**Background**

Builders of machine-tending cells buy robot tools ready to bolt on. Many of their cells load a lathe, where the robot must take out the finished part and put in the next blank while the door is open. They need a pneumatic dual gripper on a 90 degree swivel head: two two-finger grippers that change places at the chuck. The maker is a small machining shop.

**Goals**

- Carry 1 kg in each gripper at 6 bar. An oily part (friction 0.1) must be held at rest in any attitude with a safety of 2 against slipping.
- Swing 90 degrees in 0.6 s or less with both grippers loaded, with the wrist upright or level.
- Bring the part back to the same place within 0.1 mm. A fitter sets both end positions in the cell with hand tools.
- Open at least 8 mm clear of the part on each side.
- Keep hold of the part if a gripper hose tears.
- Report both ends of the swing and, for each gripper, part held, open, or shut on nothing.
- Let the buyer change fingers without teaching the robot again.
- Last two million exchanges.

**Constraints**

- Part: a ring 61.5 mm in diameter and 49 mm long, with a 22 mm tube that points at the chuck. Its axis is parallel to the spindle.
- Robot side: an adapter plate with four M6 screws on 60 x 75 mm and two 10 mm centring sleeves on a diagonal.
- Mass 3.2 kg at most, without parts. Mounting face to fingertips 250 mm at most.
- Filtered air at 3 to 7 bar through 4 mm hoses; 24 V DC through one 8-pin M8 plug. The side that faces the chuck stays free of hoses and leads.
- Coolant mist, oil and chips.
- 200 tools a year, at a works cost of about €1,500 each. Dedicated tooling for the whole tool may cost €6,000, and one fitter assembles it at a bench.

The designer's answer:

**What a loaded swing asks for**

The part sits about 161 mm from the swivel axis. One kilogram there gives 9.81 × 0.161 = 1.6 N m; gripper and plates add about 0.6, so a level arm needs 2.2 N m. With the wrist level, both arms can stand at 45 degrees on the same side: 2 × 2.2 × cos 45° = 3.1 N m. I want twice that after friction.

Safety of 2 on a 1 kg oily part means about 20 N of friction, so 200 N of grip at the part.

**Choosing the motions**

| Choice | Taken | Alternative, and why it loses |
|---|---|---|
| Swing drive | Rack piston and pinion | A vane has only about 20 mm of width between the shaft's air seals. For 7.6 N m at 6 bar it needs a 73 mm bore, with special edge seals. The rack uses stock O-rings. |
| Jaws | Swinging on pins | Parallel jaws need about 10 mm of travel each in ground guides. They grip harder and suit more diameters, but cost more. Buyers change fingers per part anyway. |
| Air to the grippers | Through shaft and yoke | Four hoses would flex at every exchange, two million times. |
| End stops | Absorbers acting on the yoke | Stops in the cylinder would act at 12.5 mm radius and send the blow through the teeth. |
| Blanks | Bar and plate | Casting tools would eat the tooling money, and every bore would still need machining. |

**A 36 mm rack above the shaft**

At 6 bar a 36 mm piston gives 0.6 × π × 36²/4 = 611 N. On a pitch radius of 12.5 mm that is 7.6 N m. Seals take about 1.3, an estimate, and leave 6.3: twice the 3.1. A 32 mm piston would leave 4.7, only 1.5 times.

The stroke is 12.5 × π/2 = 19.6 mm. With a 61 mm piston it fits an 84 mm body and leaves 0.7 mm to each end cover's spigot, so the covers don't become stops unless an absorber is set 3 degrees out. The cylinder lies 26 mm above the axis. Below, the body narrows to 64 mm, because the yoke's cross plates pass 47 mm from the axis.

The pinion has module 1.25, 20 teeth and a 12 mm face. At 7 bar the tooth root sees about 712/(12 × 1.25 × 0.32) = 148 MPa, modest for case-hardened steel. Two journals plug into it and run in sealed 6803 bearings.

**One cheek places the yoke**

Two cheeks and two cross plates make the yoke. Only the rear cheek is dowelled to its journal and sleeved to the plates; the front one has play, so nothing is located twice. The rear dowels, 8.5 mm from the axis, carry 8.9 N m at 7 bar: 8.9/(2 × 0.0085) = 524 N each, or 24 MPa on 5.5 mm of aluminium.

**Stopping 3.6 J**

The moving inertia is about 0.065 kg m². At twice the mean speed of a 0.5 s swing it carries ½ × 0.065 × 6.28² = 1.3 J. Air at 7 bar and weight, less friction, push with 10.7 N m over the last 0.213 rad: 2.3 J more. Two M10 absorbers of 6 J and 6.4 mm stroke stand behind the rear cheek, 30 mm from the axis. A hardened lever on the cheek meets them, so the yoke's blow bypasses the teeth. Their hardened noses are the fixed stops and are set from above. Two M8 inductive switches face the same lever.

**Grip from an oval piston**

A round 30 mm piston with a 10 mm rod closes with 377 N. Through a 32 mm crank and 62.5 mm finger, with 20 per cent lost, that leaves 154 N at the part: too little. A round 36 mm piston would leave under 1 mm of wall behind the sensor grooves of a 42 mm housing. An oval of 40 x 30 mm fits. It closes with 557 N, or 8.9 N m a jaw, which is 285 N in the vees and about 230 N after friction.

One rod drives both jaws, so they stay symmetric. They swing from -3 to +15 degrees for 10 mm of piston travel and hold the ring at 3.8. Since "shut" lies beyond "held", two magnetic switches tell all three states apart.

Each finger is located by a cross tenon and a sleeve, and held by two M4 screws.

**Pieces for 200 a year**

| Pieces | Material | Process and what it asks |
|---|---|---|
| Swivel body | 6061-T6 | Milled on six sides, hard anodised; straight drillings, plugged |
| End and cylinder covers, cheeks, cross and adapter plates, stop bracket | 6061-T6 | Milled from plate, anodised; slanted air lines need a jig |
| Gripper housings, pistons | 7075-T6 | Milled, hard anodised; the piston runs directly in the housing |
| Fingers | 7075-T6 | Milled lying flat, anodised |
| Rack piston, pinion | 16MnCr5 | Turned, toothed, case hardened, ground |
| Piston rods | 16MnCr5 | Turned, slotted, case hardened, ground, nickel plated |
| Jaws, stop lever | 16MnCr5 | Milled, case hardened, ground, nickel plated |
| Journals | 42CrMo4 | Turned from pre-hardened bar, ground, nickel plated |
| Rod bushes | Phosphor bronze | Turned, reamed |
| Centring sleeves | Stainless 303 | Turned |
| Bottom and centre covers | Stainless 304 | Cut from sheet |

Bearings, seals, absorbers, switches, check valves, fittings, pins and the sensor distributor are bought.

**Air in, signals out, all at the rear**

Two inlets in the rear wall feed the swivel. With plain elbows a torn hose would let a level arm sag, perhaps onto the hand of the fitter who sets the stops, so each inlet has a pilot-operated check valve with a hand vent. Standing straight, the valve would need 24 mm, and the stop bracket leaves 15. A brass M5 elbow therefore turns it outward, past the bracket's end. The elbow is rigid, so that the valve can't swing into the yoke, and it is screwed in before its valve, 8 mm under the flange. An outlet 9 mm long would sweep 9.8 and strike there; this one is 6.5 mm long and sweeps √(6.5² + 4²) = 7.6. Each valve is piloted from the other one's hose, and the cell's valve must vent both hoses in its centre position, so that both check valves shut. A loaded level arm then needs 2.2/0.0125 = 176 N on the piston, or 1.7 bar of the 6 that are trapped.

Four flange inlets lead through the body to ring grooves on the journals, then through cheeks and plates to the grippers, with a face O-ring at each joint. A pilot-operated check valve on each closing inlet traps the grip pressure. The gripper switches' leads are clipped behind the rear cheek, twist near the swivel axis and plug into a distributor with the M8 plug.

**Putting it together**

The rack goes in before its second seal, so no seal crosses the pinion's window. The pinion is lifted into mesh from below by a timing mark, then the journals and cheeks go on. Covers, the swivel's elbows and the stops follow, and its check valves once the grippers are on. Each gripper is built at the bench and screwed on as a unit, so it also comes off as one. Fingers come off with two screws.

**Check against the brief**

- Payload and slip: met by calculation. 230 N × 0.1 = 23 N against 9.8 N is 2.3.
- Swing in 0.6 s: exhaust throttles in the cell's hoses set 0.5 s. The spare 3.2 N m gives 3.2/0.065 = 49 rad/s², or 90 degrees in √(2 × 1.57/49) = 0.25 s before filling and braking; to be tested loaded.
- Repeat within 0.1 mm: open; to be tested once the play named here is cut. It asks for 0.019 mm at the stops' 30 mm radius, and along the part's axis the bearings' end play counts in full. So does the jaws' play in their channels, 12 - 11.92 = 0.08 mm, which leaves at most 0.02 for the bearings. Before release the jaws must fit closer and the bearings be glued in under preload.
- End positions set with hand tools: open until the buyer confirms that the robot's plate doesn't reach past the flange's rear edge, since the absorbers are set from above just behind it.
- Opening: met, 10.3 mm a side at the closest point, against 8.
- Torn gripper hose: provided for by the check valves; leakage to be tested.
- Torn swivel hose: provided for by the check valves; to be tested before release, when a loaded level arm must stay up with a hose cut.
- Signals, electrical supply, robot face: met. Six signals, 24 V and 0 V fill the plug's 8 pins; the M6 threads lie on 60 x 75 mm, with two 10 mm seats on a diagonal.
- Air supply: 4 mm hoses and 10 bar fittings suit 7 bar; the load at 3 bar is open, see below.
- Finger change: located by tenon and sleeve; repeatability to be tested.
- Two million exchanges: to be tested, seals and twisting leads above all.
- Mass: adding up the pieces gives 2.9 kg, under 3.2; to be weighed.
- Length: met, 49 + 173 = 222 mm of 250.
- Chuck side free of hoses and leads: met.
- Coolant and chips: bearings are sealed and rods wiped, but the jaw channels are open at their ends and the body's bottom cover has no gasket; to be tested, and both must be closed if coolant or chips get in.
- Cost: not costed; it must be before release, against €1,500 a tool and €6,000 for jigs. Bar stock, pinned jaws, two equal grippers and stock seals serve it.
- One fitter at a bench: to be tried, above all holding the pinion in mesh while the first journal goes in.

These weak spots stay open: the buyer must say whether his cell can keep to them. Smooth vees limit acceleration along the part's axis to 1.2 g, weight included, at a safety of 2; a faster robot needs fingers that stop the part endwise. The robot must be taught within 3 mm of the seated position, because a ring on the fingertips would lock and tip. At 3 bar the swivel won't lift the worst load; if the buyer needs that, the rack piston must grow.

The swivel has no brake either: only trapped air holds it when the supply fails. That air leaks away in time, and in mid-swing it gives like a spring. The yoke must be propped before anyone reaches under it or presses a swivel valve's hand vent; if the cell can't ensure that, the head needs a lock.

design.py (build123d, millimetres) builds the pieces and their assembly, and ends with product, the parts list, where each made piece names the folder of its shop programs. Its other words: bodies: what moves as one, the first standing still; joins: how the copies of a body hold; joints: a tree, each at 0 in the pose drawn; stops: copies that meet at the end of a range; loops: pins that close a linkage; couples: gears, screws, belts and cables; followers: pushed along until they touch; cables: drawn only; order: each copy with the way it comes from, and how far; show: about six seconds of the product at work; stands: false if it is held, hung or bolted down; mounted: what a wall, door or bench holds; part_of: the larger machine; yearly: how many are made in a year; spec: the ratings, loads, sizes and flows of such a product; drives: what moves each axis; tools: tool points with their payload; tolerances: datums, sizes and fits that matter, by piece. Part 1 of 3:

FILE: design.py
"""Two pneumatic two-finger grippers on a 90 degree swivel head, for loading a lathe.

A rack piston turns the yoke between two shock absorbers at the rear. In each gripper an oval piston swings
two bell-crank jaws about the pins that show in the housing's face. From its inlets on, all air runs inside the pieces.
"""

from dataclasses import dataclass
from math import acos, asin, atan2, cos, degrees, pi, radians, sin, sqrt, tan

from build123d import *


# ---------------------------------------------------------------- shop standards
PITCH = {3: 0.5, 4: 0.7, 5: 0.8, 6: 1.0}
CLEAR = {3: 3.4, 4: 4.5, 5: 5.5, 6: 6.6}
CAP_SEAT = (7.5, 4.2)  # counterbore for an M4 cap screw
SINK = 2.24  # head of a countersunk screw, in diameters (ISO 10642)
LEAD = 0.3  # lead-in at small seats
PRESS = 0.02  # a hole is that much under the pin that is pressed into it, and half that much under a bearing
DOWEL_POSITION = 0.015  # tolerance zone of holes that take a pair of dowels with no play
PORT_SEAT = (7, 0.75)  # for a 5 x 1 face O-ring
SMALL_PORT_SEAT = (5, 0.75)  # for a 3 x 1 face O-ring
AIR_D = 2.5
END_SEAL_W, END_SEAL_DEPTH = 2.5, 1.55  # face groove for a 2 cord
COVER_SEAL_W, COVER_SEAL_DEPTH = 2, 1.1  # face seat for a 1.5 cord
SHEET_T = 1
SLEEVE_D, SLEEVE_BORE, SLEEVE_L = 6, 4.3, 3
SHAFT_SEAL_W, SHAFT_SEAL_DEPTH = 2, 1.25  # groove for a 1.5 cord
PISTON_SEAL_W, PISTON_SEAL_DEPTH = 2.7, 1.65  # groove for a 2 cord
SUPPLY_BAR = 6

# ---------------------------------------------------------------- swivel body; its origin is the middle of the swivel axis
AXIS_HEIGHT = 191.5
BODY_L, BODY_W, BODY_TOP, BODY_STEP = 84, 60, 49, -2
FLANGE_W, FLANGE_T = 90, 16
SUMP_L, BODY_BOTTOM = 64, -25
FLANGE_HOLE_PITCH, FLANGE_HOLE_Z = 15, 45
# Four M6 threads and two H7 seats for centring sleeves. They lie outside an ISO 9409-1-50 or -63 wrist, so that a plain
# adapter plate, which comes with the robot, is screwed to the wrist first and then to the head from above.
WING_HOLE, WING_SEAT = (30, 37.5), (10, 3)
TOP_POCKET, TOP_POCKET_Y, TOP_POCKET_DEPTH = (46, 17, 5.5), -26.5, 13  # saves weight
CYLINDER_D, CYLINDER_Z = 36, 26
SWIVEL_INLET_X, SWIVEL_INLET_Z = 35, 25  # two M5 inlets in the rear wall
DUCT_W, DUCT_DEPTH, DUCT_Y = 3, 2, 21.3  # from there into the ends of the cylinder
END_SEAL_LAND, END_SEAL_REACH = 1.2, 4.5  # the oval groove takes in bore and duct
INLET_Z, OPENING_INLET_X, CLOSING_INLET_X = 40, 20, 7  # four M5 inlets in the flange's rear face
BODY_RISER_Y, BODY_RISER_LEAN, FRONT_LINE_X, FRONT_LINE_Z, REAR_LINE_Z = 22.8, 12, 23, 2, -6.5  # from there to the journals
JOURNAL_D, JOURNAL_BORE = 17, 17.2
BEARING_D, BEARING_W, BEARING_RING_D, BEARING_Y = 26, 5, 19.9, 25.5  # 6803, sealed on both sides (2RS)
UNION_FIRST_Y, UNION_PITCH = 11.3, 5.9  # three seals and two air rings on each journal
UNION_SEAL_Y = [UNION_FIRST_Y + k * UNION_PITCH for k in range(3)]
UNION_AIR_Y = [y + UNION_PITCH / 2 for y in UNION_SEAL_Y[:2]]
RING_SCALLOP_D, RING_SCALLOP_W, RING_SCALLOP_R = 16, 2, 12.9  # lets the feed drillings end well clear of the seal grooves
END_COVER_T, END_SCREW_INSET = 4, 4.8
END_SPIGOT = 1
FILLER_Y, FILLER_Z, FILLER_SEAT = -11.5, -13, (19, 6)  # the gears' grease plug lies in this recess
SUMP_HOLE = (-23, -19.5)
BOTTOM_COVER, BOTTOM_RECESS, BOTTOM_SCREW = (50, 46, 4), 2.5, (21, 19)

# ---------------------------------------------------------------- swivel drive
SWING = 90
MODULE, TEETH, PRESSURE_ANGLE, BACKLASH, PINION_W = 1.25, 20, 20, 0.06, 12
PITCH_R, TOOTH_PITCH = MODULE * TEETH / 2, pi * MODULE
RACK_STROKE = PITCH_R * radians(SWING)
RACK_L, RACK_D, RACK_WAIST_D, RACK_WAIST_L, RACK_FLAT, RACK_GAPS = 61, CYLINDER_D - 0.3, 32, 45, 11.5, 9
RACK_PITCH_Z = PITCH_R - CYLINDER_Z
RACK_HOLLOW = ((25, 6), (17, 26))  # drills and depths, from each end
GUIDE_X, GUIDE_W, GUIDE_ROOT_D, RACK_SEAL_X = 24.8, 2.5, CYLINDER_D - 3, 28.3
PINION_L, PINION_HUB_D, PINION_PILOT = 18, 21, 3.5  # each hub takes the end of a journal
SHAFT_DOWEL_R, SHAFT_SCREW_HOLE = 5.4, 5.3
HUB_DOWEL_D, HUB_DOWEL_R, HUB_DOWEL_ANGLES = 4, 8.5, (140, 310)  # they drive the yoke, and stand as far apart as the air ports allow
DOWEL_L, DOWEL_OUT = 8, 2.5  # the pilot is in before the dowels arrive
JOURNAL_Y = PINION_L / 2 - PINION_PILOT
SHOULDER_D, SHOULDER_L, HUB_D, HUB_RECESS = 19.5, 0.3, 24, 1.8
END_FLOAT = 0.3  # so that the shaft screws never load the bearings
AIR_RING_D, AIR_RING_R = 15.8, 3  # shallow coves, which slip through the seals without cutting them
JOURNAL_AIR_R, JOURNAL_AIR_D, HUB_PORT_R = 5.6, 2, 7

# ---------------------------------------------------------------- yoke
CHEEK_Y, CHEEK_T, LIMB_W, LIMB_L, CHEEK_CORNER, CHEEK_FILLET = 33, 11, 30, 47, 10, 10
NOTCH_AT, NOTCH_W, NOTCH_DEPTH = 8, 8, 1
PIVOT_SEAT = (9, 8)
LIMB_SCREW = 10
LIMB_AIR_D, CLIP_AT, CLIP_REACH = 3.5, (41, 4.5), 7
JOURNAL_L = CHEEK_Y + HUB_RECESS - JOURNAL_Y
LIMB_Y = CHEEK_Y + CHEEK_T / 2
CROSS_L, CROSS_W, CROSS_T, CROSS_FLAT, CROSS_FILLET = 2 * (CHEEK_Y + CHEEK_T), 63, 8, 42, 3.5
CROSS_ROW_Y = 16
CROSS_POCKET, CROSS_POCKET_AT, CROSS_POCKET_DEPTH = (27, 34, 6.5), (7, -4), 5.5  # saves weight
SLANT = 55  # of the opening line through the cross plate
OPEN_PORT_Y = -LIMB_Y + CROSS_T * tan(radians(SLANT))
ADAPTER_L, ADAPTER_FRONT, ADAPTER_REAR, ADAPTER_T, ADAPTER_CORNER = 64, -33.5, 21, 8.5, 2
ADAPTER_POCKET, ADAPTER_POCKET_Y, ADAPTER_POCKET_DEPTH = (28, 36, 6.5), -2, 6  # saves weight
GRIPPER_Y = -18
SEAT = LIMB_L + CROSS_T + ADAPTER_T

# ---------------------------------------------------------------- end stops, behind the rear cheek
ABSORBER_X, STOP_Y = 30, 52
ABSORBER_D, ABSORBER_L, ABSORBER_STROKE, PLUNGER_D, ABSORBER_NUT_H = 10, 38, 6.4, 3, 3
LEVER_T, LEVER_H, LEVER_W, LEVER_RIB, LEVER_ROOT, LEVER_NOSE_R, LEVER_FILLET, LEVER_SCREW = 4, 12, 11, 3, 9, 6, 0.5, (24, 7)
NOSE_LEAD = ABSORBER_STROKE / 2  # at mid stroke the nose is level with the axis, so its path is tangent to the plunger
STOP_Z = NOSE_LEAD + LEVER_NOSE_R
PROXIMITY_X, PROXIMITY_L, PROXIMITY_GAP, SWITCH_NUT_H = 15, 22, 1.2, 4  # it switches at 1.5, which is 1 degree before the stop
BRACKET_BOTTOM, BRACKET_FOOT_L, BRACKET_BAR, BRACKET_SCREW = 17, 36, (76, 14, 12), (13.5, 36)  # a spanner reaches the absorbers' nuts over the distributor
BRACKET_FRONT = BODY_W / 2 + 0.1  # clear of the rear wall, so that its dowel alone places it
BRACKET_TOP, BAR_TOP, BAR_REAR = BODY_TOP - FLANGE_T, BRACKET_BOTTOM + BRACKET_BAR[2], STOP_Y + BRACKET_BAR[1] / 2

# ---------------------------------------------------------------- gripper; x along the jaws, z from its seat toward the fingers
HOUSING_L, HOUSING_W, HOUSING_H, FOOT_L, FOOT_H, HOUSING_BEVEL = 92, 42, 48, 64, 25, 3
CHANNEL_W, CHANNEL_FLOOR, CHANNEL_LEAD = 12, 27.5, 0.5
RECESS_L, RECESS_H = 45, 3.3
SPIGOT_TOP, SPIGOT_RECESS_D = RECESS_H + 1, 22  # of the cylinder cover
MOUNT_X, MOUNT_Y, MOUNT_SEAT_Z = 26, 16, 29
SIDE_HOLE_Z, SIDE_SEAT, SIDE_MOUTH = 20, (9.5, 5.5), 10.2
PORT_X, PORT_Z, PURGE_Z = 20, 10, 35
END_HOLE_Y, END_HOLE_Z = 6.5, 13
GROOVE_X, GROOVE_D, GROOVE_UNDER = 5, 4, 1.3
GROOVE_Y = HOUSING_W / 2 - GROOVE_UNDER
PIVOT_X, PIVOT_Z, PIVOT_D = 38, 34, 5
TOP_COVER, TOP_COVER_R, TOP_SCREW = (36, 35), 4, (9, 12)  # the switches slide out past it
FOOT_SCREW = (27, -10.5)
BORE_L, BORE_W, BORE_LEAD = 40, 30, 0.5  # oval cylinder
RISER, RISER_D, COVER_SCREW = (19.3, 13.7), 2, (14, 17)
PORT_A_DUCT_D, PORT_A_DUCT_Z = 1.5, 5.1  # from the foot of the cylinder, below the piston seal's travel, to port A
SCALLOP_D, SCALLOP_H, SCALLOP_REACH = 18, 2, 5  # lets the risers into the top of the cylinder
JAW_SHUT, JAW_OPEN = -3, 15
CRANK, CRANK_PIN_D, CRANK_R = 32, 4, 4  # the jaw's long arm
JAW_W, JAW_TOP, JAW_HALF, JAW_HEEL, JAW_HUB_R = CHANNEL_W - 0.08, 16.5, 12, -1, 5.5
JAW_NECK = 6  # under the fork's floor, which then runs out steeply and leaves no feather edge
FORK_W, FORK_TOP = 4, 7
LUG_W, LUG_T, LUG_HOLE_Y, LUG_HOLE_Z, LUG_HOLE = 16, 3, 5, 11.3, (4.5, 2.2)
TENON_W, TENON_H, FINGER_SCREW_X = 4, 1.3, 7
ROD_D, ROD_L, ROD_HEAD_D, ROD_HEAD_UP, ROD_HEAD_DOWN, ROD_SLOT_END = 10, 23, 19, 5.2, 4.4, 5.9
BUSH_D, BUSH_L, BUSH_PRESS, GLAND_D, GLAND_LIP, WIPER_HOLE = 14, 3.5, 0.05, 13, 0.8, 11.4
ROD_PLAY, ROD_SLOT_W, BLADE_W = 0.07, CRANK_PIN_D + 0.1, FORK_W - 0.2  # the rod's play is that before plating and before its bush is pressed in
PISTON_H, PISTON_PLAY, PISTON_BOSS_D, PISTON_BOTTOM, PISTON_TOP, ROD_SEAT = 8, 0.1, 16, 1.9, 7.6, 1.5
MAGNET, MAGNET_Y = (5, 3), 9.8  # both north up; they give a switch the 3 mT that it needs while its middle is within 4.8 of their height
MAGNET_POCKET = (MAGNET[0] + 0.05, MAGNET[1] + 0.2)
FINGER_FRONT, FINGER_BLADE, FINGER_REAR, FINGER_FOOT_TOP = -15, -4, 7, 26.5
BLADE_Y = (FINGER_FRONT + FINGER_BLADE) / 2
FINGER_TIP, FINGER_VEE = (-14.2, 74), (-10.3, 62.5)
FINGER_BACK, FINGER_POINT, FINGER_VEE_START = (-4, 70.5), (-13, 74.5), 54
SWITCH_L, SWITCH_AHEAD = 12, 3  # it senses at its middle, which is set that far toward "open" from the magnets

# ---------------------------------------------------------------- wiring and air fittings
HOSE_D, STUD_L, FITTING_D, FITTING_L, CHECK_VALVE = 4, 4, 8, 15, (10, 15, 24)  # M5 studs, push-in ports
ELBOW_H, ELBOW_OUTLET, ELBOW_THREAD = 13, (6.5, 8.5), 4.5  # its M5 outlet turns under the flange, and holds a check valve clear of the stop bracket and the yoke
LEAD_D, BOX, BOX_Z, BOX_SCREW, SOCKET_PITCH, SOCKET_Z, PLUG_L = 2.2, (54, 11, 13), 23, (6, 20), 9, 26, 11
SOCKET_D, SOCKET_DEPTH, PLUG_THREAD_L = 5, 4, 3.5  # M5 x 0.5 connectors, IEC 61076-2-105

# ---------------------------------------------------------------- the customer's workpiece
RING_D, RING_BORE, RING_L, TUBE_D, TUBE_BORE, TUBE_L = 61.5, 52, 49, 22, 17.5, 147


def crank_z(angle):
    """Height of the crank pins above the gripper's seat."""
    return PIVOT_Z + CRANK * sin(radians(angle))


def seated_ring():
    """The jaws' angle, and the height of the ring's middle above the gripper's seat, when the ring lies on all four flanks of the vees."""
    flanks = [(Vector(end) - Vector(FINGER_VEE)).normalized() for end in (FINGER_TIP, (-JAW_HALF, FINGER_VEE_START))]
    middle = Vector(FINGER_VEE) + (flanks[0] + flanks[1]).normalized() * RING_D / 2 / sin(radians(flanks[0].get_angle(flanks[1]) / 2))
    return degrees(atan2(-middle.X, middle.Y) - asin(PIVOT_X / middle.length)), PIVOT_Z + sqrt(middle.length**2 - PIVOT_X**2)


GRIP_ANGLE, GRIP_Z = seated_ring()  # 3.8 degrees, 97.1
JAW_ANGLE = {"lower": GRIP_ANGLE, "side": 5.5}
PISTON_DROP = ROD_L - ROD_SEAT + PISTON_H  # from the crank pins to the piston's underside
CYLINDER_FLOOR = crank_z(JAW_SHUT) - PISTON_DROP
CYLINDER_TOP = crank_z(JAW_OPEN) - PISTON_DROP + PISTON_H
MAGNET_Z = PISTON_TOP - MAGNET_POCKET[1]
SWITCH_Z = [crank_z(angle) - PISTON_DROP + MAGNET_Z + MAGNET[1] / 2 + SWITCH_AHEAD - SWITCH_L / 2 for angle in (GRIP_ANGLE, JAW_OPEN)]

# ================================================================ holes and outlines
PX, NX, PY, NY, PZ, NZ = (1, 0, 0), (-1, 0, 0), (0, 1, 0), (0, -1, 0), (0, 0, 1), (0, 0, -1)
BOTH = (1, -1)
RUN_IN = 2  # a slanted hole is begun that far outside its face


@dataclass(frozen=True)
class Bore:
    """Equal holes: their mouths, their way into the metal, and the steps that they are cut in."""

    name: str
    spots: list
    along: tuple
    d: float  # of the drill; none for a counterbore or a chamfer alone
    deep: float  # of its full diameter
    point: int = 140
    tap: tuple = ()  # size, pitch, depth
    ream: tuple = ()  # diameter, depth
    seat: tuple = ()  # diameter and depth of a flat counterbore
    mouth: float = 0  # diameter of a 90 degree countersink or lead-in

    @property
    def tip(self):
        return self.deep + self.d / 2 * tan(radians(90 - self.point / 2))

    def solid(self):
        steps = [s for s in (self.seat, self.tap[::2], self.ream, (self.d, self.deep)) if s and s[0]]
        corners, z = [(0, 0)], 0
        if self.mouth:
            z = (self.mouth - (steps[0][0] if steps else 0)) / 2
            corners += [(self.mouth / 2, 0)]
        for d, depth in steps:
            if depth > z:
                corners += [(d / 2, z), (d / 2, depth)]
                z = depth
        corners += [(0, max(z, self.tip))]
        return Solid.revolve(Face(Wire.make_polygon([(r, 0, h) for r, h in corners])), 360, Axis.Z)


def tapped(name, spots, along, size, thread, pitch=None, deep=None, **more):
    pitch = pitch or PITCH[size]
    return Bore(name, spots, along, round(size - pitch, 2), deep or thread + 2 * pitch, tap=(size, pitch, thread), **more)


def reamed(name, spots, along, d, depth, **more):
    return Bore(name, spots, along, round(d - 0.2, 1), depth + 0.5, ream=(d, depth), mouth=round(d + 2 * LEAD, 1), **more)


def bored(name, spots, along, d, depth, lead=0.5):
    return Bore(name, spots, along, round(d - 0.6, 1), depth, point=180, ream=(d, depth), mouth=d + 2 * lead)


def recess(name, spots, along, seat):
    return Bore(name, spots, along, 0, 0, seat=seat)


def lead_in(name, spots, along, d, lead=LEAD):
    return Bore(name, spots, along, 0, 0, mouth=d + 2 * lead)


def slanted(name, mouth, goal, d, past=0.5, **more):
    """From a point on a face to that far past its goal, drilled in a jig."""
    line = Vector(goal) - Vector(mouth)
    return Bore(name, [tuple(Vector(mouth) - line.normalized() * RUN_IN)], tuple(line.normalized()), d, RUN_IN + line.length + past, point=118, **more)


def sleeve_seat(spots, along):
    return reamed("sleeve seat", spots, along, SLEEVE_D, SLEEVE_L / 2 + 0.2, point=180)


def drill(bores):
    """Cuts a table of holes into the part that is being built."""
    for bore in bores:
        with Locations(*[Plane(spot, z_dir=bore.along) for spot in bore.spots]):
            add(bore.solid(), mode=Mode.SUBTRACT)


def outline(*corners):
    """A face through corners (x, y) or (x, y, radius)."""
    area = sum(a[0] * b[1] - b[0] * a[1] for a, b in zip(corners, corners[1:] + corners[:1]))
    face = Face(Wire.make_polygon([c[:2] for c in (corners if area > 0 else corners[::-1])]))
    for x, y, radius in (c for c in corners if len(c) == 3):
        face = face.fillet_2d(radius, [face.vertices().sort_by_distance((x, y, 0))[0]])
    return face


def rounded(length, width, radius, x=0, y=0):
    return outline(*[(x + a * length / 2, y + b * width / 2, radius) for a, b in ((1, 1), (-1, 1), (-1, -1), (1, -1))])


def oval(inset=0):
    """The gripper's cylinder, or an outline that far inside it."""
    with BuildSketch() as sketch:
        SlotOverall(BORE_L - 2 * inset, BORE_W - 2 * inset)
    return sketch.sketch


def polar(radius, angle, z=0):
    return (radius * cos(radians(angle)), radius * sin(radians(angle)), z)


# ================================================================ swivel body
END_SCREWS = [(s * (BODY_W / 2 - END_SCREW_INSET), z) for s in BOTH for z in (BODY_TOP - END_SCREW_INSET, BODY_STEP + END_SCREW_INSET)]
BOTTOM_SCREWS = [(a * BOTTOM_SCREW[0], b * BOTTOM_SCREW[1]) for a in BOTH for b in BOTH]
WING_HOLES = [(a * WING_HOLE[0], b * WING_HOLE[1], BODY_TOP) for a in BOTH for b in BOTH]
BRACKET_SCREWS = [(s * BRACKET_SCREW[0], BRACKET_SCREW[1]) for s in BOTH]
GREASE_ROOM = 36
# From below, each as length, width, corner radius and z of its ceiling
BODY_POCKETS = {
    "cover recess": (*BOTTOM_COVER, BODY_BOTTOM + BOTTOM_RECESS),
    "grease room": (GREASE_ROOM, GREASE_ROOM, 4.2, -11.7),
    "room for the pinion": (29, PINION_L + 0.8, 4.2, 7),
    "window to the rack": (24.8, PINION_L + 0.8, 4.2, 11),
}
BODY_HOLES = [
    tapped("mounting screws", WING_HOLES, NZ, 6, 12),
    bored("seats for centring sleeves", WING_HOLES[::3], NZ, *WING_SEAT, lead=LEAD),
    Bore("bracket screws", [(x, y, BODY_TOP) for x, y in BRACKET_SCREWS], NZ, CLEAR[4], FLANGE_T + 0.5, seat=CAP_SEAT),
    reamed("bracket dowel", [(0, BRACKET_SCREW[1], BODY_TOP)], NZ, 4, FLANGE_T + 0.5),
    tapped("bottom cover screws", [(x, y, BODY_BOTTOM + BOTTOM_RECESS) for x, y in BOTTOM_SCREWS], PZ, 3, 6),
    bored("cylinder", [(BODY_L / 2, 0, CYLINDER_Z)], NX, CYLINDER_D, BODY_L + 1),
    lead_in("cylinder", [(-BODY_L / 2, 0, CYLINDER_Z)], PX, CYLINDER_D, 0.5),
    bored("journal bore", [(0, -BODY_W / 2, 0)], PY, JOURNAL_BORE, BODY_W + 1, lead=0),
    tapped("grease plug", [(-SUMP_L / 2, FILLER_Y, FILLER_Z)], PX, 5, (SUMP_L - GREASE_ROOM) / 2 + 2, seat=FILLER_SEAT),
    tapped("holder screw", [(-SUMP_L / 2, *SUMP_HOLE)], PX, 3, 4),
    tapped("flange side holes", [(k * FLANGE_HOLE_PITCH, -FLANGE_W / 2, FLANGE_HOLE_Z) for k in (-1, 0, 1)], PY, 3, 7),
    tapped("swivel inlets", [(s * SWIVEL_INLET_X, BODY_W / 2, SWIVEL_INLET_Z) for s in BOTH], NY, 5, 5.5, deep=BODY_W / 2 - DUCT_Y + 0.3),
    tapped("gripper inlets", [(s * x, FLANGE_W / 2, INLET_Z) for x in (OPENING_INLET_X, CLOSING_INLET_X) for s in BOTH], NY, 5, 6, deep=FLANGE_W / 2 - BODY_RISER_Y + 0.5),
]
for side in BOTH:
    face_x, face_y, inward_x, inward_y = side * BODY_L / 2, side * BODY_W / 2, (-side, 0, 0), (0, -side, 0)
    BODY_HOLES += [
        tapped("end cover screws", [(face_x, y, z) for y, z in END_SCREWS], inward_x, 4, 9.5),
        Bore("cylinder feed", [(face_x, DUCT_Y, SWIVEL_INLET_Z)], inward_x, AIR_D, BODY_L / 2 - SWIVEL_INLET_X),
        bored("bearing seat", [(0, face_y, 0)], inward_y, BEARING_D - PRESS / 2, BODY_W / 2 - BEARING_Y),
        recess("inner ring relief", [(0, face_y, 0)], inward_y, (BEARING_RING_D + 2, BODY_W / 2 - BEARING_Y + 0.4)),
    ]

# Each gripper line goes from its inlet down a riser in the rear wall, along a gallery under the cylinder, and through a feed
# into a scallop at its air ring. The front rings open the grippers and the rear ones close them
BODY_RISERS, GALLERIES, FEEDS, RING_SCALLOPS = [], [], [], []
for end in (-1, 1):
    leaning = [(end * (CLOSING_INLET_X + (INLET_Z - z) * tan(radians(BODY_RISER_LEAN))), BODY_RISER_Y, z) for z in (BODY_TOP, REAR_LINE_Z)]
    BODY_RISERS += [tapped("opening riser", [(end * FRONT_LINE_X, BODY_RISER_Y, BODY_TOP)], NZ, 6, 5.7, deep=BODY_TOP - FRONT_LINE_Z - 1.5),
                    slanted("closing riser", *leaning, 5, past=-1.5, tap=(6, PITCH[6], RUN_IN + 6.3))]
    for side, x, z, face in ((-1, end * FRONT_LINE_X, FRONT_LINE_Z, BODY_L / 2), (1, leaning[1][0], REAR_LINE_Z, SUMP_L / 2)):
        y, reach = side * UNION_AIR_Y[end == side], Vector(end * sqrt(RING_SCALLOP_R**2 - z**2), 0, z)
        GALLERIES.append(tapped("gallery", [(x, BODY_W / 2, z)], NY, 6, 5.7, deep=BODY_W / 2 - y + 1))
        FEEDS.append(tapped("air ring feed", [(end * face, y, z)], (-end, 0, 0), 4, 5.3, deep=face - abs(reach.X) + 0.8))
        RING_SCALLOPS.append(tuple(reach.normalized() * (RING_SCALLOP_R - RING_SCALLOP_D / 2) + Vector(0, y, 0)))
BODY_HOLES += BODY_RISERS + GALLERIES + FEEDS


def end_seal_outline(across):
    """In y and z: that far out from the inner wall of an end cover's seal groove."""
    with BuildSketch() as sketch, Locations((END_SEAL_REACH / 2, CYLINDER_Z)):
        SlotCenterToCenter(END_SEAL_REACH, CYLINDER_D + 2 * (END_SEAL_LAND + across))
    return sketch.sketch


def make_swivel_body():
    with BuildPart() as part:
        for length, width, low, high in ((BODY_L, FLANGE_W, BODY_TOP - FLANGE_T, BODY_TOP), (BODY_L, BODY_W, BODY_STEP, BODY_TOP), (SUMP_L, BODY_W, BODY_BOTTOM, BODY_STEP)):
            with BuildSketch(Plane.XY.offset(low)):
                Rectangle(length, width)
            extrude(amount=high - low)
        for length, width, radius, ceiling in BODY_POCKETS.values():
            with BuildSketch(Plane.XY.offset(BODY_BOTTOM)):
                RectangleRounded(length, width, radius)
            extrude(amount=ceiling - BODY_BOTTOM, mode=Mode.SUBTRACT)
        with BuildSketch(Plane.XY.offset(BODY_TOP)), Locations((0, TOP_POCKET_Y)):
            RectangleRounded(*TOP_POCKET)
        extrude(amount=-TOP_POCKET_DEPTH, mode=Mode.SUBTRACT)
        drill(BODY_HOLES)
        with Locations(*[Plane.XZ.offset(s * y) for s in BOTH for y in UNION_SEAL_Y]):
            Cylinder(JOURNAL_D / 2 + SHAFT_SEAL_DEPTH, SHAFT_SEAL_W, mode=Mode.SUBTRACT)
        with Locations(*[Plane(middle, z_dir=PY) for middle in RING_SCALLOPS]):
            Cylinder(RING_SCALLOP_D / 2, RING_SCALLOP_W, mode=Mode.SUBTRACT)
        for end in BOTH:
            with BuildSketch(Plane.YZ.offset(end * BODY_L / 2)):
                add(end_seal_outline(END_SEAL_W))
                add(end_seal_outline(0), mode=Mode.SUBTRACT)
            extrude(amount=-end * END_SEAL_DEPTH, mode=Mode.SUBTRACT)
            with BuildSketch(Plane.YZ.offset(end * BODY_L / 2)):
                SlotCenterPoint((CYLINDER_D / 2, SWIVEL_INLET_Z), (DUCT_Y, SWIVEL_INLET_Z), DUCT_W)
            extrude(amount=-end * DUCT_DEPTH, mode=Mode.SUBTRACT)
    return part.part


# The end cover: x and y are the body's y and z, z points out of the body.
END_H, END_MIDDLE = BODY_TOP - BODY_STEP, (BODY_TOP + BODY_STEP) / 2
END_SPIGOT_D = CYLINDER_D - 0.1
END_COVER_HOLES = [Bore("cover screws", [(x, y, END_COVER_T) for x, y in END_SCREWS], NZ, CLEAR[4], END_COVER_T + 0.5, mouth=9)]


def make_end_cover():
    with BuildPart() as part:
        with BuildSketch(), Locations((0, END_MIDDLE)):
            Rectangle(BODY_W, END_H)
        extrude(amount=END_COVER_T)
        with BuildSketch(), Locations((0, CYLINDER_Z)):
            Circle(END_SPIGOT_D / 2)
        extrude(amount=-END_SPIGOT)
        chamfer(part.edges().group_by(Axis.Z)[0], LEAD)
        drill(END_COVER_HOLES)
    return part.part


def make_bottom_cover():
    with BuildPart() as part:
        with BuildSketch():
            RectangleRounded(BOTTOM_COVER[0] - 0.6, BOTTOM_COVER[1] - 0.6, BOTTOM_COVER[2])
            with Locations(BOTTOM_SCREWS):
                Circle(CLEAR[3] / 2, mode=Mode.SUBTRACT)
        extrude(amount=SHEET_T)
    return part.part


# ================================================================ swivel drive
RACK_GROOVES = [(GUIDE_X, GUIDE_W, GUIDE_ROOT_D), (RACK_SEAL_X, PISTON_SEAL_W, CYLINDER_D - 2 * PISTON_SEAL_DEPTH)]
RACK_HOLES = [Bore("lightening hole", [(end * RACK_L / 2, 0, 0)], (-end, 0, 0), *size) for end in BOTH for size in RACK_HOLLOW]


def make_rack_piston():
    """Along x, teeth down. Three flats on its waist save weight."""
    with BuildPart() as part:
        with BuildSketch():
            Rectangle(RACK_L, RACK_D / 2, align=(Align.CENTER, Align.MIN))
            chamfer(vertices().group_by(Axis.Y)[-1], 0.5)
            for x, width, root in RACK_GROOVES:
                with Locations((x, root / 2), (-x, root / 2)):
                    Rectangle(width, RACK_D, align=(Align.CENTER, Align.MIN), mode=Mode.SUBTRACT)
            with Locations((0, RACK_WAIST_D / 2)):
                Rectangle(RACK_WAIST_L, RACK_D, align=(Align.CENTER, Align.MIN), mode=Mode.SUBTRACT)
        revolve(axis=Axis.X)
        with BuildSketch(Plane.YZ), PolarLocations(RACK_FLAT, 3, angular_range=270):
            Rectangle(RACK_D, RACK_D, align=(Align.MIN, Align.CENTER))
        extrude(amount=RACK_WAIST_L / 2, both=True, mode=Mode.SUBTRACT)
        with BuildSketch(Plane.XZ):
            with Locations((0, RACK_PITCH_Z - MODULE)):
                Rectangle(RACK_WAIST_L, RACK_D, align=(Align.CENTER, Align.MAX))
            half, lean = TOOTH_PITCH / 4 + BACKLASH / 2, MODULE * tan(radians(PRESSURE_ANGLE))
            gap = [(-half - lean, -MODULE), (half + lean, -MODULE), (half - 1.25 * lean, 1.25 * MODULE), (-half + 1.25 * lean, 1.25 * MODULE)]
            with Locations((0, RACK_PITCH_Z)), GridLocations(TOOTH_PITCH, 0, RACK_GAPS, 1):
                Polygon(*gap, align=None)
        extrude(amount=RACK_D, both=True, mode=Mode.SUBTRACT)
        drill(RACK_HOLES)
    return part.part


SHAFT_DOWELS = [(0, s * SHAFT_DOWEL_R) for s in BOTH]
PINION_PILOTS = [bored("journal's seat", [(0, 0, s * PINION_L / 2)], (0, 0, -s), JOURNAL_D, PINION_PILOT, lead=0.5) for s in BOTH]
PINION_HOLES = [
    tapped("shaft screws", [(0, 0, JOURNAL_Y)], NZ, 5, 2 * JOURNAL_Y + 2),
    reamed("dowels", [(x, y, JOURNAL_Y) for x, y in SHAFT_DOWELS], NZ, 3.02, 2 * JOURNAL_Y + 0.5),
    lead_in("dowels", [(x, y, -JOURNAL_Y) for x, y in SHAFT_DOWELS], PZ, 3.02),
]
# It points straight down when the pinion is lifted into mesh, with the rack pushed to its right end.
TIMING_MARK = Bore("timing mark", [polar(PINION_HUB_D / 2, SWING / 2, (PINION_L + PINION_W) / 4)], polar(-1, SWING / 2), 1.5, 0.3, point=118)


def make_pinion():
    base, root, tip = PITCH_R * cos(radians(PRESSURE_ANGLE)), PITCH_R - 1.25 * MODULE, PITCH_R + MODULE

    def half_tooth(radius):
        involute = lambda r: tan(acos(base / r)) - acos(base / r)
        return degrees((TOOTH_PITCH / 2 - BACKLASH) / (2 * PITCH_R) + involute(PITCH_R) - involute(radius))

    flank = [(root, half_tooth(base) + 2), (root + 0.3, half_tooth(base) + 0.45)] + [(r, half_tooth(r)) for r in (base + (tip - base) * k / 4 for k in range(5))]
    with BuildPart() as part:
        with BuildSketch():
            with BuildLine():
                for middle in (k * 360 / TEETH for k in range(TEETH)):
                    rising = Spline([polar(r, middle - a) for r, a in flank])
                    falling = Spline([polar(r, middle + a) for r, a in flank])
                    ThreePointArc(rising @ 1, polar(tip, middle), falling @ 1)
                    ThreePointArc(falling @ 0, polar(root, middle + 180 / TEETH), polar(root, middle + 360 / TEETH - flank[0][1]))
            make_face()
        extrude(amount=PINION_W / 2, both=True)
        Cylinder(PINION_HUB_D / 2, PINION_L)
        drill([*PINION_PILOTS, *PINION_HOLES, TIMING_MARK])
    return part.part


# Journal and cheek share their x and y: the limbs run along both.
AIR_RING_Z = [y - JOURNAL_Y for y in UNION_AIR_Y]
SHOULDER_Z = BEARING_Y + BEARING_W - JOURNAL_Y + END_FLOAT / 2
HUB_DOWELS = [polar(HUB_DOWEL_R, angle)[:2] for angle in HUB_DOWEL_ANGLES]
HUB_PORTS = [(HUB_PORT_R, 0), (0, HUB_PORT_R)]
HUB_PLAY, JOURNAL_GROUND = 0.04, JOURNAL_D - 0.03  # it slips through its bearing when plated and with its dowels pressed in
JOURNAL_HOLES = [
    Bore("inner air line", [(JOURNAL_AIR_R, 0, JOURNAL_L)], NZ, JOURNAL_AIR_D, JOURNAL_L - AIR_RING_Z[0] + 0.6),
    Bore("outer air line", [(0, JOURNAL_AIR_R, JOURNAL_L)], NZ, JOURNAL_AIR_D, JOURNAL_L - AIR_RING_Z[1] + 0.6),
    Bore("inner ring outlet", [(JOURNAL_D / 2, 0, AIR_RING_Z[0])], NX, JOURNAL_AIR_D, JOURNAL_D / 2 - JOURNAL_AIR_R + 0.2, point=118),
    Bore("outer ring outlet", [(0, JOURNAL_D / 2, AIR_RING_Z[1])], NY, JOURNAL_AIR_D, JOURNAL_D / 2 - JOURNAL_AIR_R + 0.2, point=118),
    recess("O-ring seats", [(x, y, JOURNAL_L) for x, y in HUB_PORTS], NZ, PORT_SEAT),
    reamed("cheek dowels", [(x, y, JOURNAL_L) for x, y in HUB_DOWELS], NZ, HUB_DOWEL_D - PRESS, DOWEL_OUT, point=180),
    reamed("pinion dowels", [polar(SHAFT_DOWEL_R, a) for a in (135, 315)], PZ, 3 - PRESS, DOWEL_L - DOWEL_OUT + 0.2),
]


def journal_profile(stock=0):
    """Radius and z from the inner end to the hub's face; stock is left on the running diameter."""
    shaft, hub = JOURNAL_GROUND / 2 + stock, (HUB_D - HUB_PLAY) / 2
    return [(shaft - 0.4, 0), (shaft, 0.9), (shaft, SHOULDER_Z), (SHOULDER_D / 2, SHOULDER_Z), (SHOULDER_D / 2, SHOULDER_Z + SHOULDER_L),
            (hub, SHOULDER_Z + SHOULDER_L), (hub, JOURNAL_L - LEAD), (hub - LEAD, JOURNAL_L)]


def make_journal():
    with BuildPart() as part:
        with BuildSketch(Plane.XZ):
            Polygon((SHAFT_SCREW_HOLE / 2, 0), *journal_profile(), (SHAFT_SCREW_HOLE / 2, JOURNAL_L), align=None)
            with Locations([(AIR_RING_D / 2 + AIR_RING_R, z) for z in AIR_RING_Z]):
                Circle(AIR_RING_R, mode=Mode.SUBTRACT)
        revolve(axis=Axis.Z)
        drill(JOURNAL_HOLES)
    return part.part


# ================================================================ yoke
# The rear cheek alone places the yoke: it is dowelled to its journal, and has the sleeves for both cross plates and for the stop lever.
# The front cheek turns a little on its pilot and has play under the cross plates, so that nothing is located twice.
LEVER_SCREWS = [LEVER_SCREW, LEVER_SCREW[::-1]]
CHEEK_HOLES = [
    Bore("shaft screw", [(0, 0, CHEEK_T)], NZ, SHAFT_SCREW_HOLE, CHEEK_T + 0.5, seat=PIVOT_SEAT),
    bored("hub recess", [(0, 0, 0)], PZ, HUB_D, HUB_RECESS, lead=LEAD),
    Bore("air inlets", [(x, y, HUB_RECESS) for x, y in ((HUB_PORT_R + 0.5, 0), (0, HUB_PORT_R + 0.5))], PZ, AIR_D, CHEEK_T / 2),
]
FRONT_CHEEK_HOLES = [Bore("room for the hub dowels", [(x, y, HUB_RECESS) for x, y in HUB_DOWELS], PZ, CLEAR[HUB_DOWEL_D], 6)]
REAR_CHEEK_HOLES = [
    reamed("hub dowels", [(x, y, HUB_RECESS) for x, y in HUB_DOWELS], PZ, HUB_DOWEL_D, 6),
    tapped("stop lever screws", [(x, y, CHEEK_T) for x, y in LEVER_SCREWS], NZ, 4, CHEEK_T + 1.5),
    sleeve_seat([(x, y, CHEEK_T) for x, y in LEVER_SCREWS], NZ),
    tapped("clip screws", [(*CLIP_AT, CHEEK_T), (*CLIP_AT[::-1], CHEEK_T)], NZ, 3, 6),
]
for inward, on_end in ((NX, lambda across: (LIMB_L, across, CHEEK_T / 2)), (NY, lambda across: (across, LIMB_L, CHEEK_T / 2))):
    CHEEK_HOLES += [
        tapped("cross plate screws", [on_end(s * LIMB_SCREW) for s in BOTH], inward, 4, 12),
        Bore("air line", [on_end(0)], inward, LIMB_AIR_D, LIMB_L - HUB_PORT_R, seat=PORT_SEAT),
    ]
    REAR_CHEEK_HOLES.append(sleeve_seat([on_end(s * LIMB_SCREW) for s in BOTH], inward))


def cheek_outline():
    half = LIMB_W / 2
    return outline((-half, CHEEK_CORNER - half), (CHEEK_CORNER - half, -half), (LIMB_L, -half), (LIMB_L, half), (half, half, CHEEK_FILLET), (half, LIMB_L), (-half, LIMB_L))


def cheek_notches():
    # A shallow seat for a switch cam in the back of each limb
    out = -LIMB_W / 2 + NOTCH_DEPTH - 3
    return [rounded(NOTCH_W, 6, 1.6, NOTCH_AT, out), rounded(6, NOTCH_W, 1.6, out, NOTCH_AT)]


def cheek_blank():
    with BuildPart() as part:
        extrude(cheek_outline(), CHEEK_T, dir=PZ)
        for notch in cheek_notches():
            extrude(notch, CHEEK_T, dir=PZ, mode=Mode.SUBTRACT)
        drill(CHEEK_HOLES)
    return part.part


def make_front_cheek():
    with BuildPart() as part:
        add(cheek_blank())
        drill(FRONT_CHEEK_HOLES)
    return part.part


def make_rear_cheek():
    with BuildPart() as part:
        add(cheek_blank())
        drill(REAR_CHEEK_HOLES)
    return part.part


LEVER_HOLES = [
    Bore("lever screws", [(x, y, LEVER_T) for x, y in LEVER_SCREWS], NZ, CLEAR[4], LEVER_T + 0.5),
    sleeve_seat([(x, y, 0) for x, y in LEVER_SCREWS], PZ),
]


def lever_outline(rib=False):
    """Of its foot, or of the rib that stands on it. Each arm has a flat for a proximity switch and ends in a round nose; the leads pass its rounded back."""
    near, far, width = ABSORBER_X - LEVER_NOSE_R, ABSORBER_X + LEVER_NOSE_R, LEVER_RIB if rib else LEVER_W
    arm = [(LEVER_ROOT, 0), (near, 0, 3), (near, -NOSE_LEAD), (far, -NOSE_LEAD), (far, width, 2 if rib else LEVER_W - LEVER_RIB)] + [(LEVER_ROOT + 1.5, width, 3)] * rib
    with BuildSketch() as sketch:
        add(outline(*arm, *[(width, width, 3)] * (not rib), *[(y, x, *radius) for x, y, *radius in arm[::-1]]))
        with Locations((ABSORBER_X, -NOSE_LEAD), (-NOSE_LEAD, ABSORBER_X)):
            Circle(LEVER_NOSE_R)
    return sketch.sketch


def make_stop_lever():
    """It lies on the rear cheek, and shares its x and y."""
    with BuildPart() as part:
        extrude(lever_outline(), LEVER_T, dir=PZ)
        extrude(lever_outline(rib=True), LEVER_H, dir=PZ)  # its root is milled with LEVER_FILLET for the quench; drawn sharp
        drill(LEVER_HOLES)
    return part.part


BRACKET_HOLES = [
    tapped("bracket screws", [(x, y, BRACKET_TOP) for x, y in BRACKET_SCREWS], NZ, 4, BRACKET_TOP - BRACKET_BOTTOM + 1.5),
    reamed("dowel", [(0, BRACKET_SCREW[1], BRACKET_TOP)], NZ, 4 - PRESS, BRACKET_TOP - BRACKET_BOTTOM + 0.5),
    tapped("shock absorbers", [(s * ABSORBER_X, STOP_Y, BAR_TOP) for s in BOTH], NZ, ABSORBER_D, BRACKET_BAR[2] + 2, pitch=1),
    tapped("proximity switches", [(s * PROXIMITY_X, STOP_Y, BAR_TOP) for s in BOTH], NZ, 8, BRACKET_BAR[2] + 2, pitch=1),
    tapped("distributor screws", [(s * BOX_SCREW[0], BAR_REAR, BOX_SCREW[1]) for s in BOTH], NY, 3, 6.5),
]


def bracket_outline():
    foot, bar, front = BRACKET_FOOT_L / 2, BRACKET_BAR[0] / 2, BAR_REAR - BRACKET_BAR[1]
    half = [(foot, BRACKET_FRONT), (foot, front, 5.5), (bar, front, 5), (bar, BAR_REAR, 5)]
    return outline(*half, *[(-x, *rest) for x, *rest in half[::-1]])


def make_stop_bracket():
    """In the body's coordinates. It lies along the rear wall and under the flange, which takes the blow."""
    with BuildPart() as part:
        with BuildSketch(Plane.XY.offset(BRACKET_BOTTOM)):
            add(bracket_outline())
        extrude(amount=BRACKET_BAR[2])
        with BuildSketch(Plane.XY.offset(BAR_TOP)), Locations((0, BRACKET_FRONT)):
            Rectangle(BRACKET_FOOT_L, FLANGE_W / 2 - BRACKET_FRONT, align=(Align.CENTER, Align.MIN))
        extrude(amount=BRACKET_TOP - BAR_TOP)
        drill(BRACKET_HOLES)
    return part.part


# Cross plate and adapter plate share their x and y, and the gripper's middle lies at GRIPPER_Y in them; z points away from the swivel axis.
CLOSE_PORT = (-RISER[0], GRIPPER_Y + RISER[1])
LIMB_SCREWS = [(a * LIMB_SCREW, b * LIMB_Y) for a in BOTH for b in BOTH]
LIMB_SLEEVES = [(s * LIMB_SCREW, LIMB_Y) for s in BOTH]
ADAPTER_SCREWS = [(s * MOUNT_X, CROSS_ROW_Y) for s in BOTH]
MOUNT_SCREWS = [(s * MOUNT_X, GRIPPER_Y + MOUNT_Y) for s in BOTH]
MOUNT_DOWELS = [(s * MOUNT_X, -CROSS_ROW_Y) for s in BOTH]
FOOT_SCREWS = [(s * FOOT_SCREW[0], GRIPPER_Y + FOOT_SCREW[1]) for s in BOTH]
# One straight drilling from the rear edge, through the inlet to the outlet
CLOSING_MOUTH = (-CLOSE_PORT[0] * (CROSS_L / 2 - LIMB_Y) / (LIMB_Y - CLOSE_PORT[1]), CROSS_L / 2, CROSS_T / 2)
CLOSING_LINE = slanted("closing line", CLOSING_MOUTH, (*CLOSE_PORT, CROSS_T / 2), 4.2, tap=(5, PITCH[5], RUN_IN + 6.5))
CROSS_HOLES = [
    Bore("cheek screws", [(x, y, CROSS_T) for x, y in LIMB_SCREWS], NZ, CLEAR[4], CROSS_T + 0.5, seat=CAP_SEAT),
    sleeve_seat([(x, y, 0) for x, y in LIMB_SLEEVES], PZ),
    tapped("adapter and gripper screws", [(x, y, CROSS_T) for x, y in ADAPTER_SCREWS + MOUNT_SCREWS], NZ, 4, CROSS_T + 1.5),
    reamed("dowels", [(x, y, CROSS_T) for x, y in MOUNT_DOWELS], NZ, 4, CROSS_T + 0.5),
    tapped("opening line, plugged", [(0, -LIMB_Y, CROSS_T)], NZ, 4, 5.3, deep=CROSS_T + 0.5),
    slanted("opening line", (0, OPEN_PORT_Y, CROSS_T), (0, -LIMB_Y, 0), AIR_D, past=0),
    CLOSING_LINE,
    Bore("closing line, inlet", [(0, LIMB_Y, 0)], PZ, AIR_D, CROSS_T / 2),
    Bore("closing line, outlet", [(*CLOSE_PORT, CROSS_T)], NZ, AIR_D, CROSS_T / 2 + 0.3),
]


def cross_outline():
    quarter = [(CROSS_W / 2, CROSS_FLAT / 2), (LIMB_W / 2, CHEEK_Y, CROSS_FILLET), (LIMB_W / 2, CROSS_L / 2)]
    rear = quarter + [(-x, *rest) for x, *rest in quarter[::-1]]
    return outline(*rear, *[(-x, -y, *rest) for x, y, *rest in rear])


def make_cross_plate():
    with BuildPart() as part:
        extrude(cross_outline(), CROSS_T, dir=PZ)
        with BuildSketch(Plane.XY.offset(CROSS_T)), Locations(CROSS_POCKET_AT):
            RectangleRounded(*CROSS_POCKET)
        extrude(amount=-CROSS_POCKET_DEPTH, mode=Mode.SUBTRACT)
        drill(CROSS_HOLES)
    return part.part


ADAPTER_PORTS = [((0, OPEN_PORT_Y), PORT_SEAT), (CLOSE_PORT, SMALL_PORT_SEAT)]
ADAPTER_HOLES = [
    Bore("adapter screws", [(x, y, ADAPTER_T) for x, y in ADAPTER_SCREWS], NZ, CLEAR[4], ADAPTER_T + 0.5, seat=CAP_SEAT),
    Bore("gripper screws", [(x, y, ADAPTER_T) for x, y in MOUNT_SCREWS], NZ, CLEAR[4], ADAPTER_T + 0.5),
    reamed("dowels", [(x, y, ADAPTER_T) for x, y in MOUNT_DOWELS], NZ, 4 - PRESS, ADAPTER_T + 0.5),
    Bore("foot screws", [(x, y, 0) for x, y in FOOT_SCREWS], PZ, CLEAR[4], ADAPTER_T + 0.5, seat=CAP_SEAT),
    *[Bore("air port", [(*at, ADAPTER_T)], NZ, AIR_D, ADAPTER_T + 0.5, seat=seat) for at, seat in ADAPTER_PORTS],
    *[recess("O-ring seat", [(*at, 0)], PZ, seat) for at, seat in ADAPTER_PORTS],
]


def adapter_outline():
    with BuildSketch() as sketch:
        with Locations((0, ADAPTER_FRONT)):
            Rectangle(ADAPTER_L, ADAPTER_REAR - ADAPTER_FRONT, align=(Align.CENTER, Align.MIN))
        chamfer(sketch.vertices(), ADAPTER_CORNER)
    return sketch.sketch


def make_adapter_plate():
    with BuildPart() as part:
        extrude(adapter_outline(), ADAPTER_T, dir=PZ)
        extrude(rounded(*ADAPTER_POCKET, y=ADAPTER_POCKET_Y), ADAPTER_POCKET_DEPTH, dir=PZ, mode=Mode.SUBTRACT)
        drill(ADAPTER_HOLES)
    return part.part


# ================================================================ gripper
GROOVES = [(a * GROOVE_X, b * GROOVE_Y) for a in BOTH for b in BOTH]
TOP_SCREWS = [(a * TOP_SCREW[0], b * TOP_SCREW[1]) for a in BOTH for b in BOTH]
COVER_SCREWS = [(a * COVER_SCREW[0], b * COVER_SCREW[1]) for a in BOTH for b in BOTH]
COVER_PORTS = [(0, OPEN_PORT_Y - GRIPPER_Y), (-RISER[0], RISER[1])]
CLOSING_RISERS = [(-RISER[0], s * RISER[1]) for s in BOTH]  # to the top of the cylinder, from port B and from the seat
PORT_A = (PORT_X, -RISER[1])


def toward_riser(riser, beyond):
    """The point that far beyond the cylinder's wall on the way to a riser."""
    centre = Vector((BORE_L - BORE_W) / 2 * (1 if riser[0] > 0 else -1), 0)
    return tuple(centre + (Vector(riser) - centre).normalized() * (BORE_W / 2 + beyond))[:2]

HOUSING_HOLES = [
    Bore("sensor grooves", [(x, y, 0) for x, y in GROOVES], PZ, GROOVE_D, HOUSING_H / 2 + 1),
    Bore("sensor grooves", [(x, y, HOUSING_H) for x, y in GROOVES], NZ, GROOVE_D, HOUSING_H / 2 + 1),
    Bore("mounting holes", [(a * MOUNT_X, b * MOUNT_Y, HOUSING_H) for a in BOTH for b in BOTH], NZ, CLEAR[4], HOUSING_H + 0.5, seat=(CAP_SEAT[0], HOUSING_H - MOUNT_SEAT_Z)),
    tapped("centre cover screws", [(x, y, HOUSING_H) for x, y in TOP_SCREWS], NZ, 4, 8.5),
    Bore("rod seal's gland", [(0, 0, CYLINDER_TOP)], PZ, WIPER_HOLE, CHANNEL_FLOOR - CYLINDER_TOP + 0.5, seat=(GLAND_D, CHANNEL_FLOOR - GLAND_LIP - CYLINDER_TOP)),
    bored("rod bush", [(0, 0, CYLINDER_TOP)], PZ, BUSH_D, BUSH_L, lead=LEAD),
    tapped("cylinder cover screws", [(x, y, RECESS_H) for x, y in COVER_SCREWS], PZ, 3, 6),
    tapped("foot screws", [(x, y - GRIPPER_Y, 0) for x, y in FOOT_SCREWS], PZ, 4, 9),
    reamed("dowels", [(x, y - GRIPPER_Y, 0) for x, y in MOUNT_DOWELS], PZ, 4, 6.5),
    Bore("closing risers", [(x, y, RECESS_H) for x, y in CLOSING_RISERS], PZ, RISER_D, CYLINDER_TOP - RECESS_H),
    slanted("duct to port A", (*toward_riser(PORT_A, 0), PORT_A_DUCT_Z), (*PORT_A, PORT_Z), PORT_A_DUCT_D, past=-1),
    reamed("pivot pins", [(s * PIVOT_X, -HOUSING_W / 2, PIVOT_Z) for s in BOTH], PY, PIVOT_D - PRESS, HOUSING_W + 0.5),
    Bore("side mounting holes", [(s * MOUNT_X, -HOUSING_W / 2, SIDE_HOLE_Z) for s in BOTH], PY, CLEAR[5], HOUSING_W + 0.5, seat=SIDE_SEAT, mouth=SIDE_MOUTH),
    recess("side mounting holes", [(s * MOUNT_X, HOUSING_W / 2, SIDE_HOLE_Z) for s in BOTH], NY, SIDE_SEAT),
    tapped("ports A and B", [(s * PORT_X, -HOUSING_W / 2, PORT_Z) for s in BOTH], PY, 5, 6.3, deep=HOUSING_W / 2 - RISER[1] + 0.5),
    tapped("grease port", [(0, -HOUSING_W / 2, PURGE_Z)], PY, 5, 6.5, deep=(HOUSING_W - CHANNEL_W) / 2 + 0.5, mouth=5 + 2 * LEAD),
    *[tapped("sensor holder screws", [(end * FOOT_L / 2, s * END_HOLE_Y, END_HOLE_Z) for s in BOTH], (-end, 0, 0), 3, 5) for end in BOTH],
]


def make_gripper_housing():
    with BuildPart() as part:
        with BuildSketch(Plane.XY.offset(FOOT_H)):
            Rectangle(HOUSING_L, HOUSING_W)
        extrude(amount=HOUSING_H - FOOT_H)
        chamfer(part.edges().filter_by(Axis.Z) + part.edges().filter_by(Axis.X).group_by(Axis.Z)[-1], HOUSING_BEVEL)
        with BuildSketch():
            Rectangle(FOOT_L, HOUSING_W)
        extrude(amount=FOOT_H)
        with BuildSketch(Plane.YZ):  # the jaw channel
            half, brim = CHANNEL_W / 2, CHANNEL_W / 2 + CHANNEL_LEAD
            Polygon((half, CHANNEL_FLOOR), (half, HOUSING_H - CHANNEL_LEAD), (brim, HOUSING_H), (-brim, HOUSING_H), (-half, HOUSING_H - CHANNEL_LEAD), (-half, CHANNEL_FLOOR), align=None)
        extrude(amount=HOUSING_L, both=True, mode=Mode.SUBTRACT)
        with BuildSketch():  # for the cylinder cover
            Rectangle(RECESS_L, HOUSING_W)
        extrude(amount=RECESS_H, mode=Mode.SUBTRACT)
        extrude(oval(), CYLINDER_TOP, dir=PZ, mode=Mode.SUBTRACT)
        extrude(oval(-COVER_SEAL_W), RECESS_H + COVER_SEAL_DEPTH, dir=PZ, mode=Mode.SUBTRACT)  # the cover seal's seat
        chamfer(part.faces().filter_by(Plane.XY).group_by(Axis.Z)[2][0].inner_wires()[0].edges(), BORE_LEAD)
        with BuildSketch(Plane.XY.offset(CYLINDER_TOP - SCALLOP_H)), Locations([toward_riser(r, SCALLOP_REACH - SCALLOP_D / 2) for r in CLOSING_RISERS]):
            Circle(SCALLOP_D / 2)
        extrude(amount=SCALLOP_H, mode=Mode.SUBTRACT)
        drill(HOUSING_HOLES)
    return part.part


def make_rod_bush():
    """It takes the side load when one finger touches first, and closes the rod seal's gland."""
    with BuildPart() as part:
        Cylinder((BUSH_D + BUSH_PRESS) / 2, BUSH_L, align=(Align.CENTER, Align.CENTER, Align.MIN))
        chamfer(part.edges().filter_by(GeomType.CIRCLE), LEAD)
        Hole(ROD_D / 2)
    return part.part


COVER_L, COVER_NOTCH, SPIGOT_PLAY = RECESS_L - 0.2, 2 * GROOVE_X + GROOVE_D, 0.05
CYLINDER_COVER_HOLES = [
    Bore("cover screws", [(x, y, 0) for x, y in COVER_SCREWS], PZ, CLEAR[3], RECESS_H + 0.5, mouth=6.9),
    Bore("air ports", [(x, y, 0) for x, y in COVER_PORTS], PZ, RISER_D, SPIGOT_TOP + 0.5),
    recess("O-ring seats", [(x, y, RECESS_H) for x, y in CLOSING_RISERS], NZ, SMALL_PORT_SEAT),
    recess("room for the piston's boss", [(0, 0, SPIGOT_TOP)], NZ, (SPIGOT_RECESS_D, SPIGOT_TOP - CYLINDER_FLOOR)),
]


def cover_notches():
    """At front and rear, so that the sensor grooves stay open."""
    return [rounded(COVER_NOTCH, 3 * GROOVE_D, GROOVE_D / 2, y=s * (GROOVE_Y + GROOVE_D)) for s in BOTH]


def cylinder_cover_outline():
    with BuildSketch() as sketch:
        Rectangle(COVER_L, HOUSING_W)
        add(cover_notches(), mode=Mode.SUBTRACT)
    return sketch.sketch


def make_cylinder_cover():
    with BuildPart() as part:
        extrude(cylinder_cover_outline(), RECESS_H, dir=PZ)
        extrude(oval(SPIGOT_PLAY), SPIGOT_TOP, dir=PZ)  # it carries the cover's seal
        chamfer(part.edges().group_by(Axis.Z)[-1], LEAD)
        drill(CYLINDER_COVER_HOLES)
    return part.part


PISTON_SEAL_Z = (PISTON_BOTTOM + PISTON_TOP) / 2
MAGNETS = [(s * GROOVE_X, MAGNET_Y) for s in BOTH]
PISTON_HOLES = [
    Bore("piston screw", [(0, 0, 0)], PZ, SHAFT_SCREW_HOLE, PISTON_H + 0.5, mouth=11.4),
    bored("rod seat", [(0, 0, PISTON_H)], NZ, ROD_D, ROD_SEAT, lead=LEAD),
    recess("O-ring seat", [(0, 0, PISTON_H - ROD_SEAT)], NZ, (PORT_SEAT[0] + 0.8, PORT_SEAT[1])),
    recess("magnet pockets", [(x, y, PISTON_TOP) for x, y in MAGNETS], NZ, MAGNET_POCKET),
]


def make_piston():
    with BuildPart() as part:
        for low, high in ((PISTON_BOTTOM, PISTON_SEAL_Z - PISTON_SEAL_W / 2), (PISTON_SEAL_Z + PISTON_SEAL_W / 2, PISTON_TOP)):
            with BuildSketch(Plane.XY.offset(low)):
                add(oval(PISTON_PLAY))
            extrude(amount=high - low)
        chamfer(part.edges().group_by(Axis.Z)[0] + part.edges().group_by(Axis.Z)[-1], LEAD)
        with BuildSketch(Plane.XY.offset(PISTON_SEAL_Z)):
            add(oval(PISTON_SEAL_DEPTH))
        extrude(amount=PISTON_SEAL_W / 2, both=True)
        with BuildSketch():  # bosses that stop it at both ends and let the air round
            Circle(PISTON_BOSS_D / 2)
        extrude(amount=PISTON_H)
        drill(PISTON_HOLES)
    return part.part


ROD_HOLES = [tapped("piston screw", [(0, 0, -ROD_L)], PZ, 5, 7)]


def rod_profile(stock=0):
    """Radius and z from the foot to the top of the head; stock is left on the stem."""
    stem = (ROD_D - ROD_PLAY) / 2 + stock
    return [(stem - LEAD, -ROD_L), (stem, -ROD_L + 2 * LEAD), (stem, -ROD_HEAD_DOWN), (ROD_HEAD_D / 2, -ROD_HEAD_DOWN), (ROD_HEAD_D / 2, ROD_HEAD_UP)]


def rod_slot(side):
    """In x and z. Its round end keeps a prong under 200 MPa when it takes the whole closing force alone."""
    with BuildSketch() as sketch:
        SlotCenterPoint((side * ROD_HEAD_D / 2, 0), (side * ROD_SLOT_END, 0), ROD_SLOT_W)
    return sketch.sketch


def make_piston_rod():
    """Its origin lies between the two slots that carry the crank pins."""
    with BuildPart() as part:
        with BuildSketch(Plane.XZ):
            Polygon((0, -ROD_L), *rod_profile(), (0, ROD_HEAD_UP), align=None)
        revolve(axis=Axis.Z)
        with Locations([(0, s * (BLADE_W + ROD_HEAD_D) / 2, -ROD_HEAD_DOWN) for s in BOTH]):
            Box(2 * ROD_HEAD_D, ROD_HEAD_D, ROD_HEAD_D, align=(Align.CENTER, Align.CENTER, Align.MIN), mode=Mode.SUBTRACT)
        with BuildSketch(Plane.XZ):
            add([rod_slot(s) for s in BOTH])
        extrude(amount=BLADE_W, both=True, mode=Mode.SUBTRACT)
        drill(ROD_HOLES)
    return part.part


# Jaw and finger share their origin, the pivot; x points outward.
FINGER_SCREWS = [s * FINGER_SCREW_X for s in BOTH]
JAW_PIN_HOLES = [
    reamed("pivot", [(0, JAW_W / 2, 0)], NY, PIVOT_D + 0.04, JAW_W + 0.5),
    reamed("crank pin", [(-CRANK, JAW_W / 2, 0)], NY, CRANK_PIN_D - PRESS, JAW_W + 0.5),
]
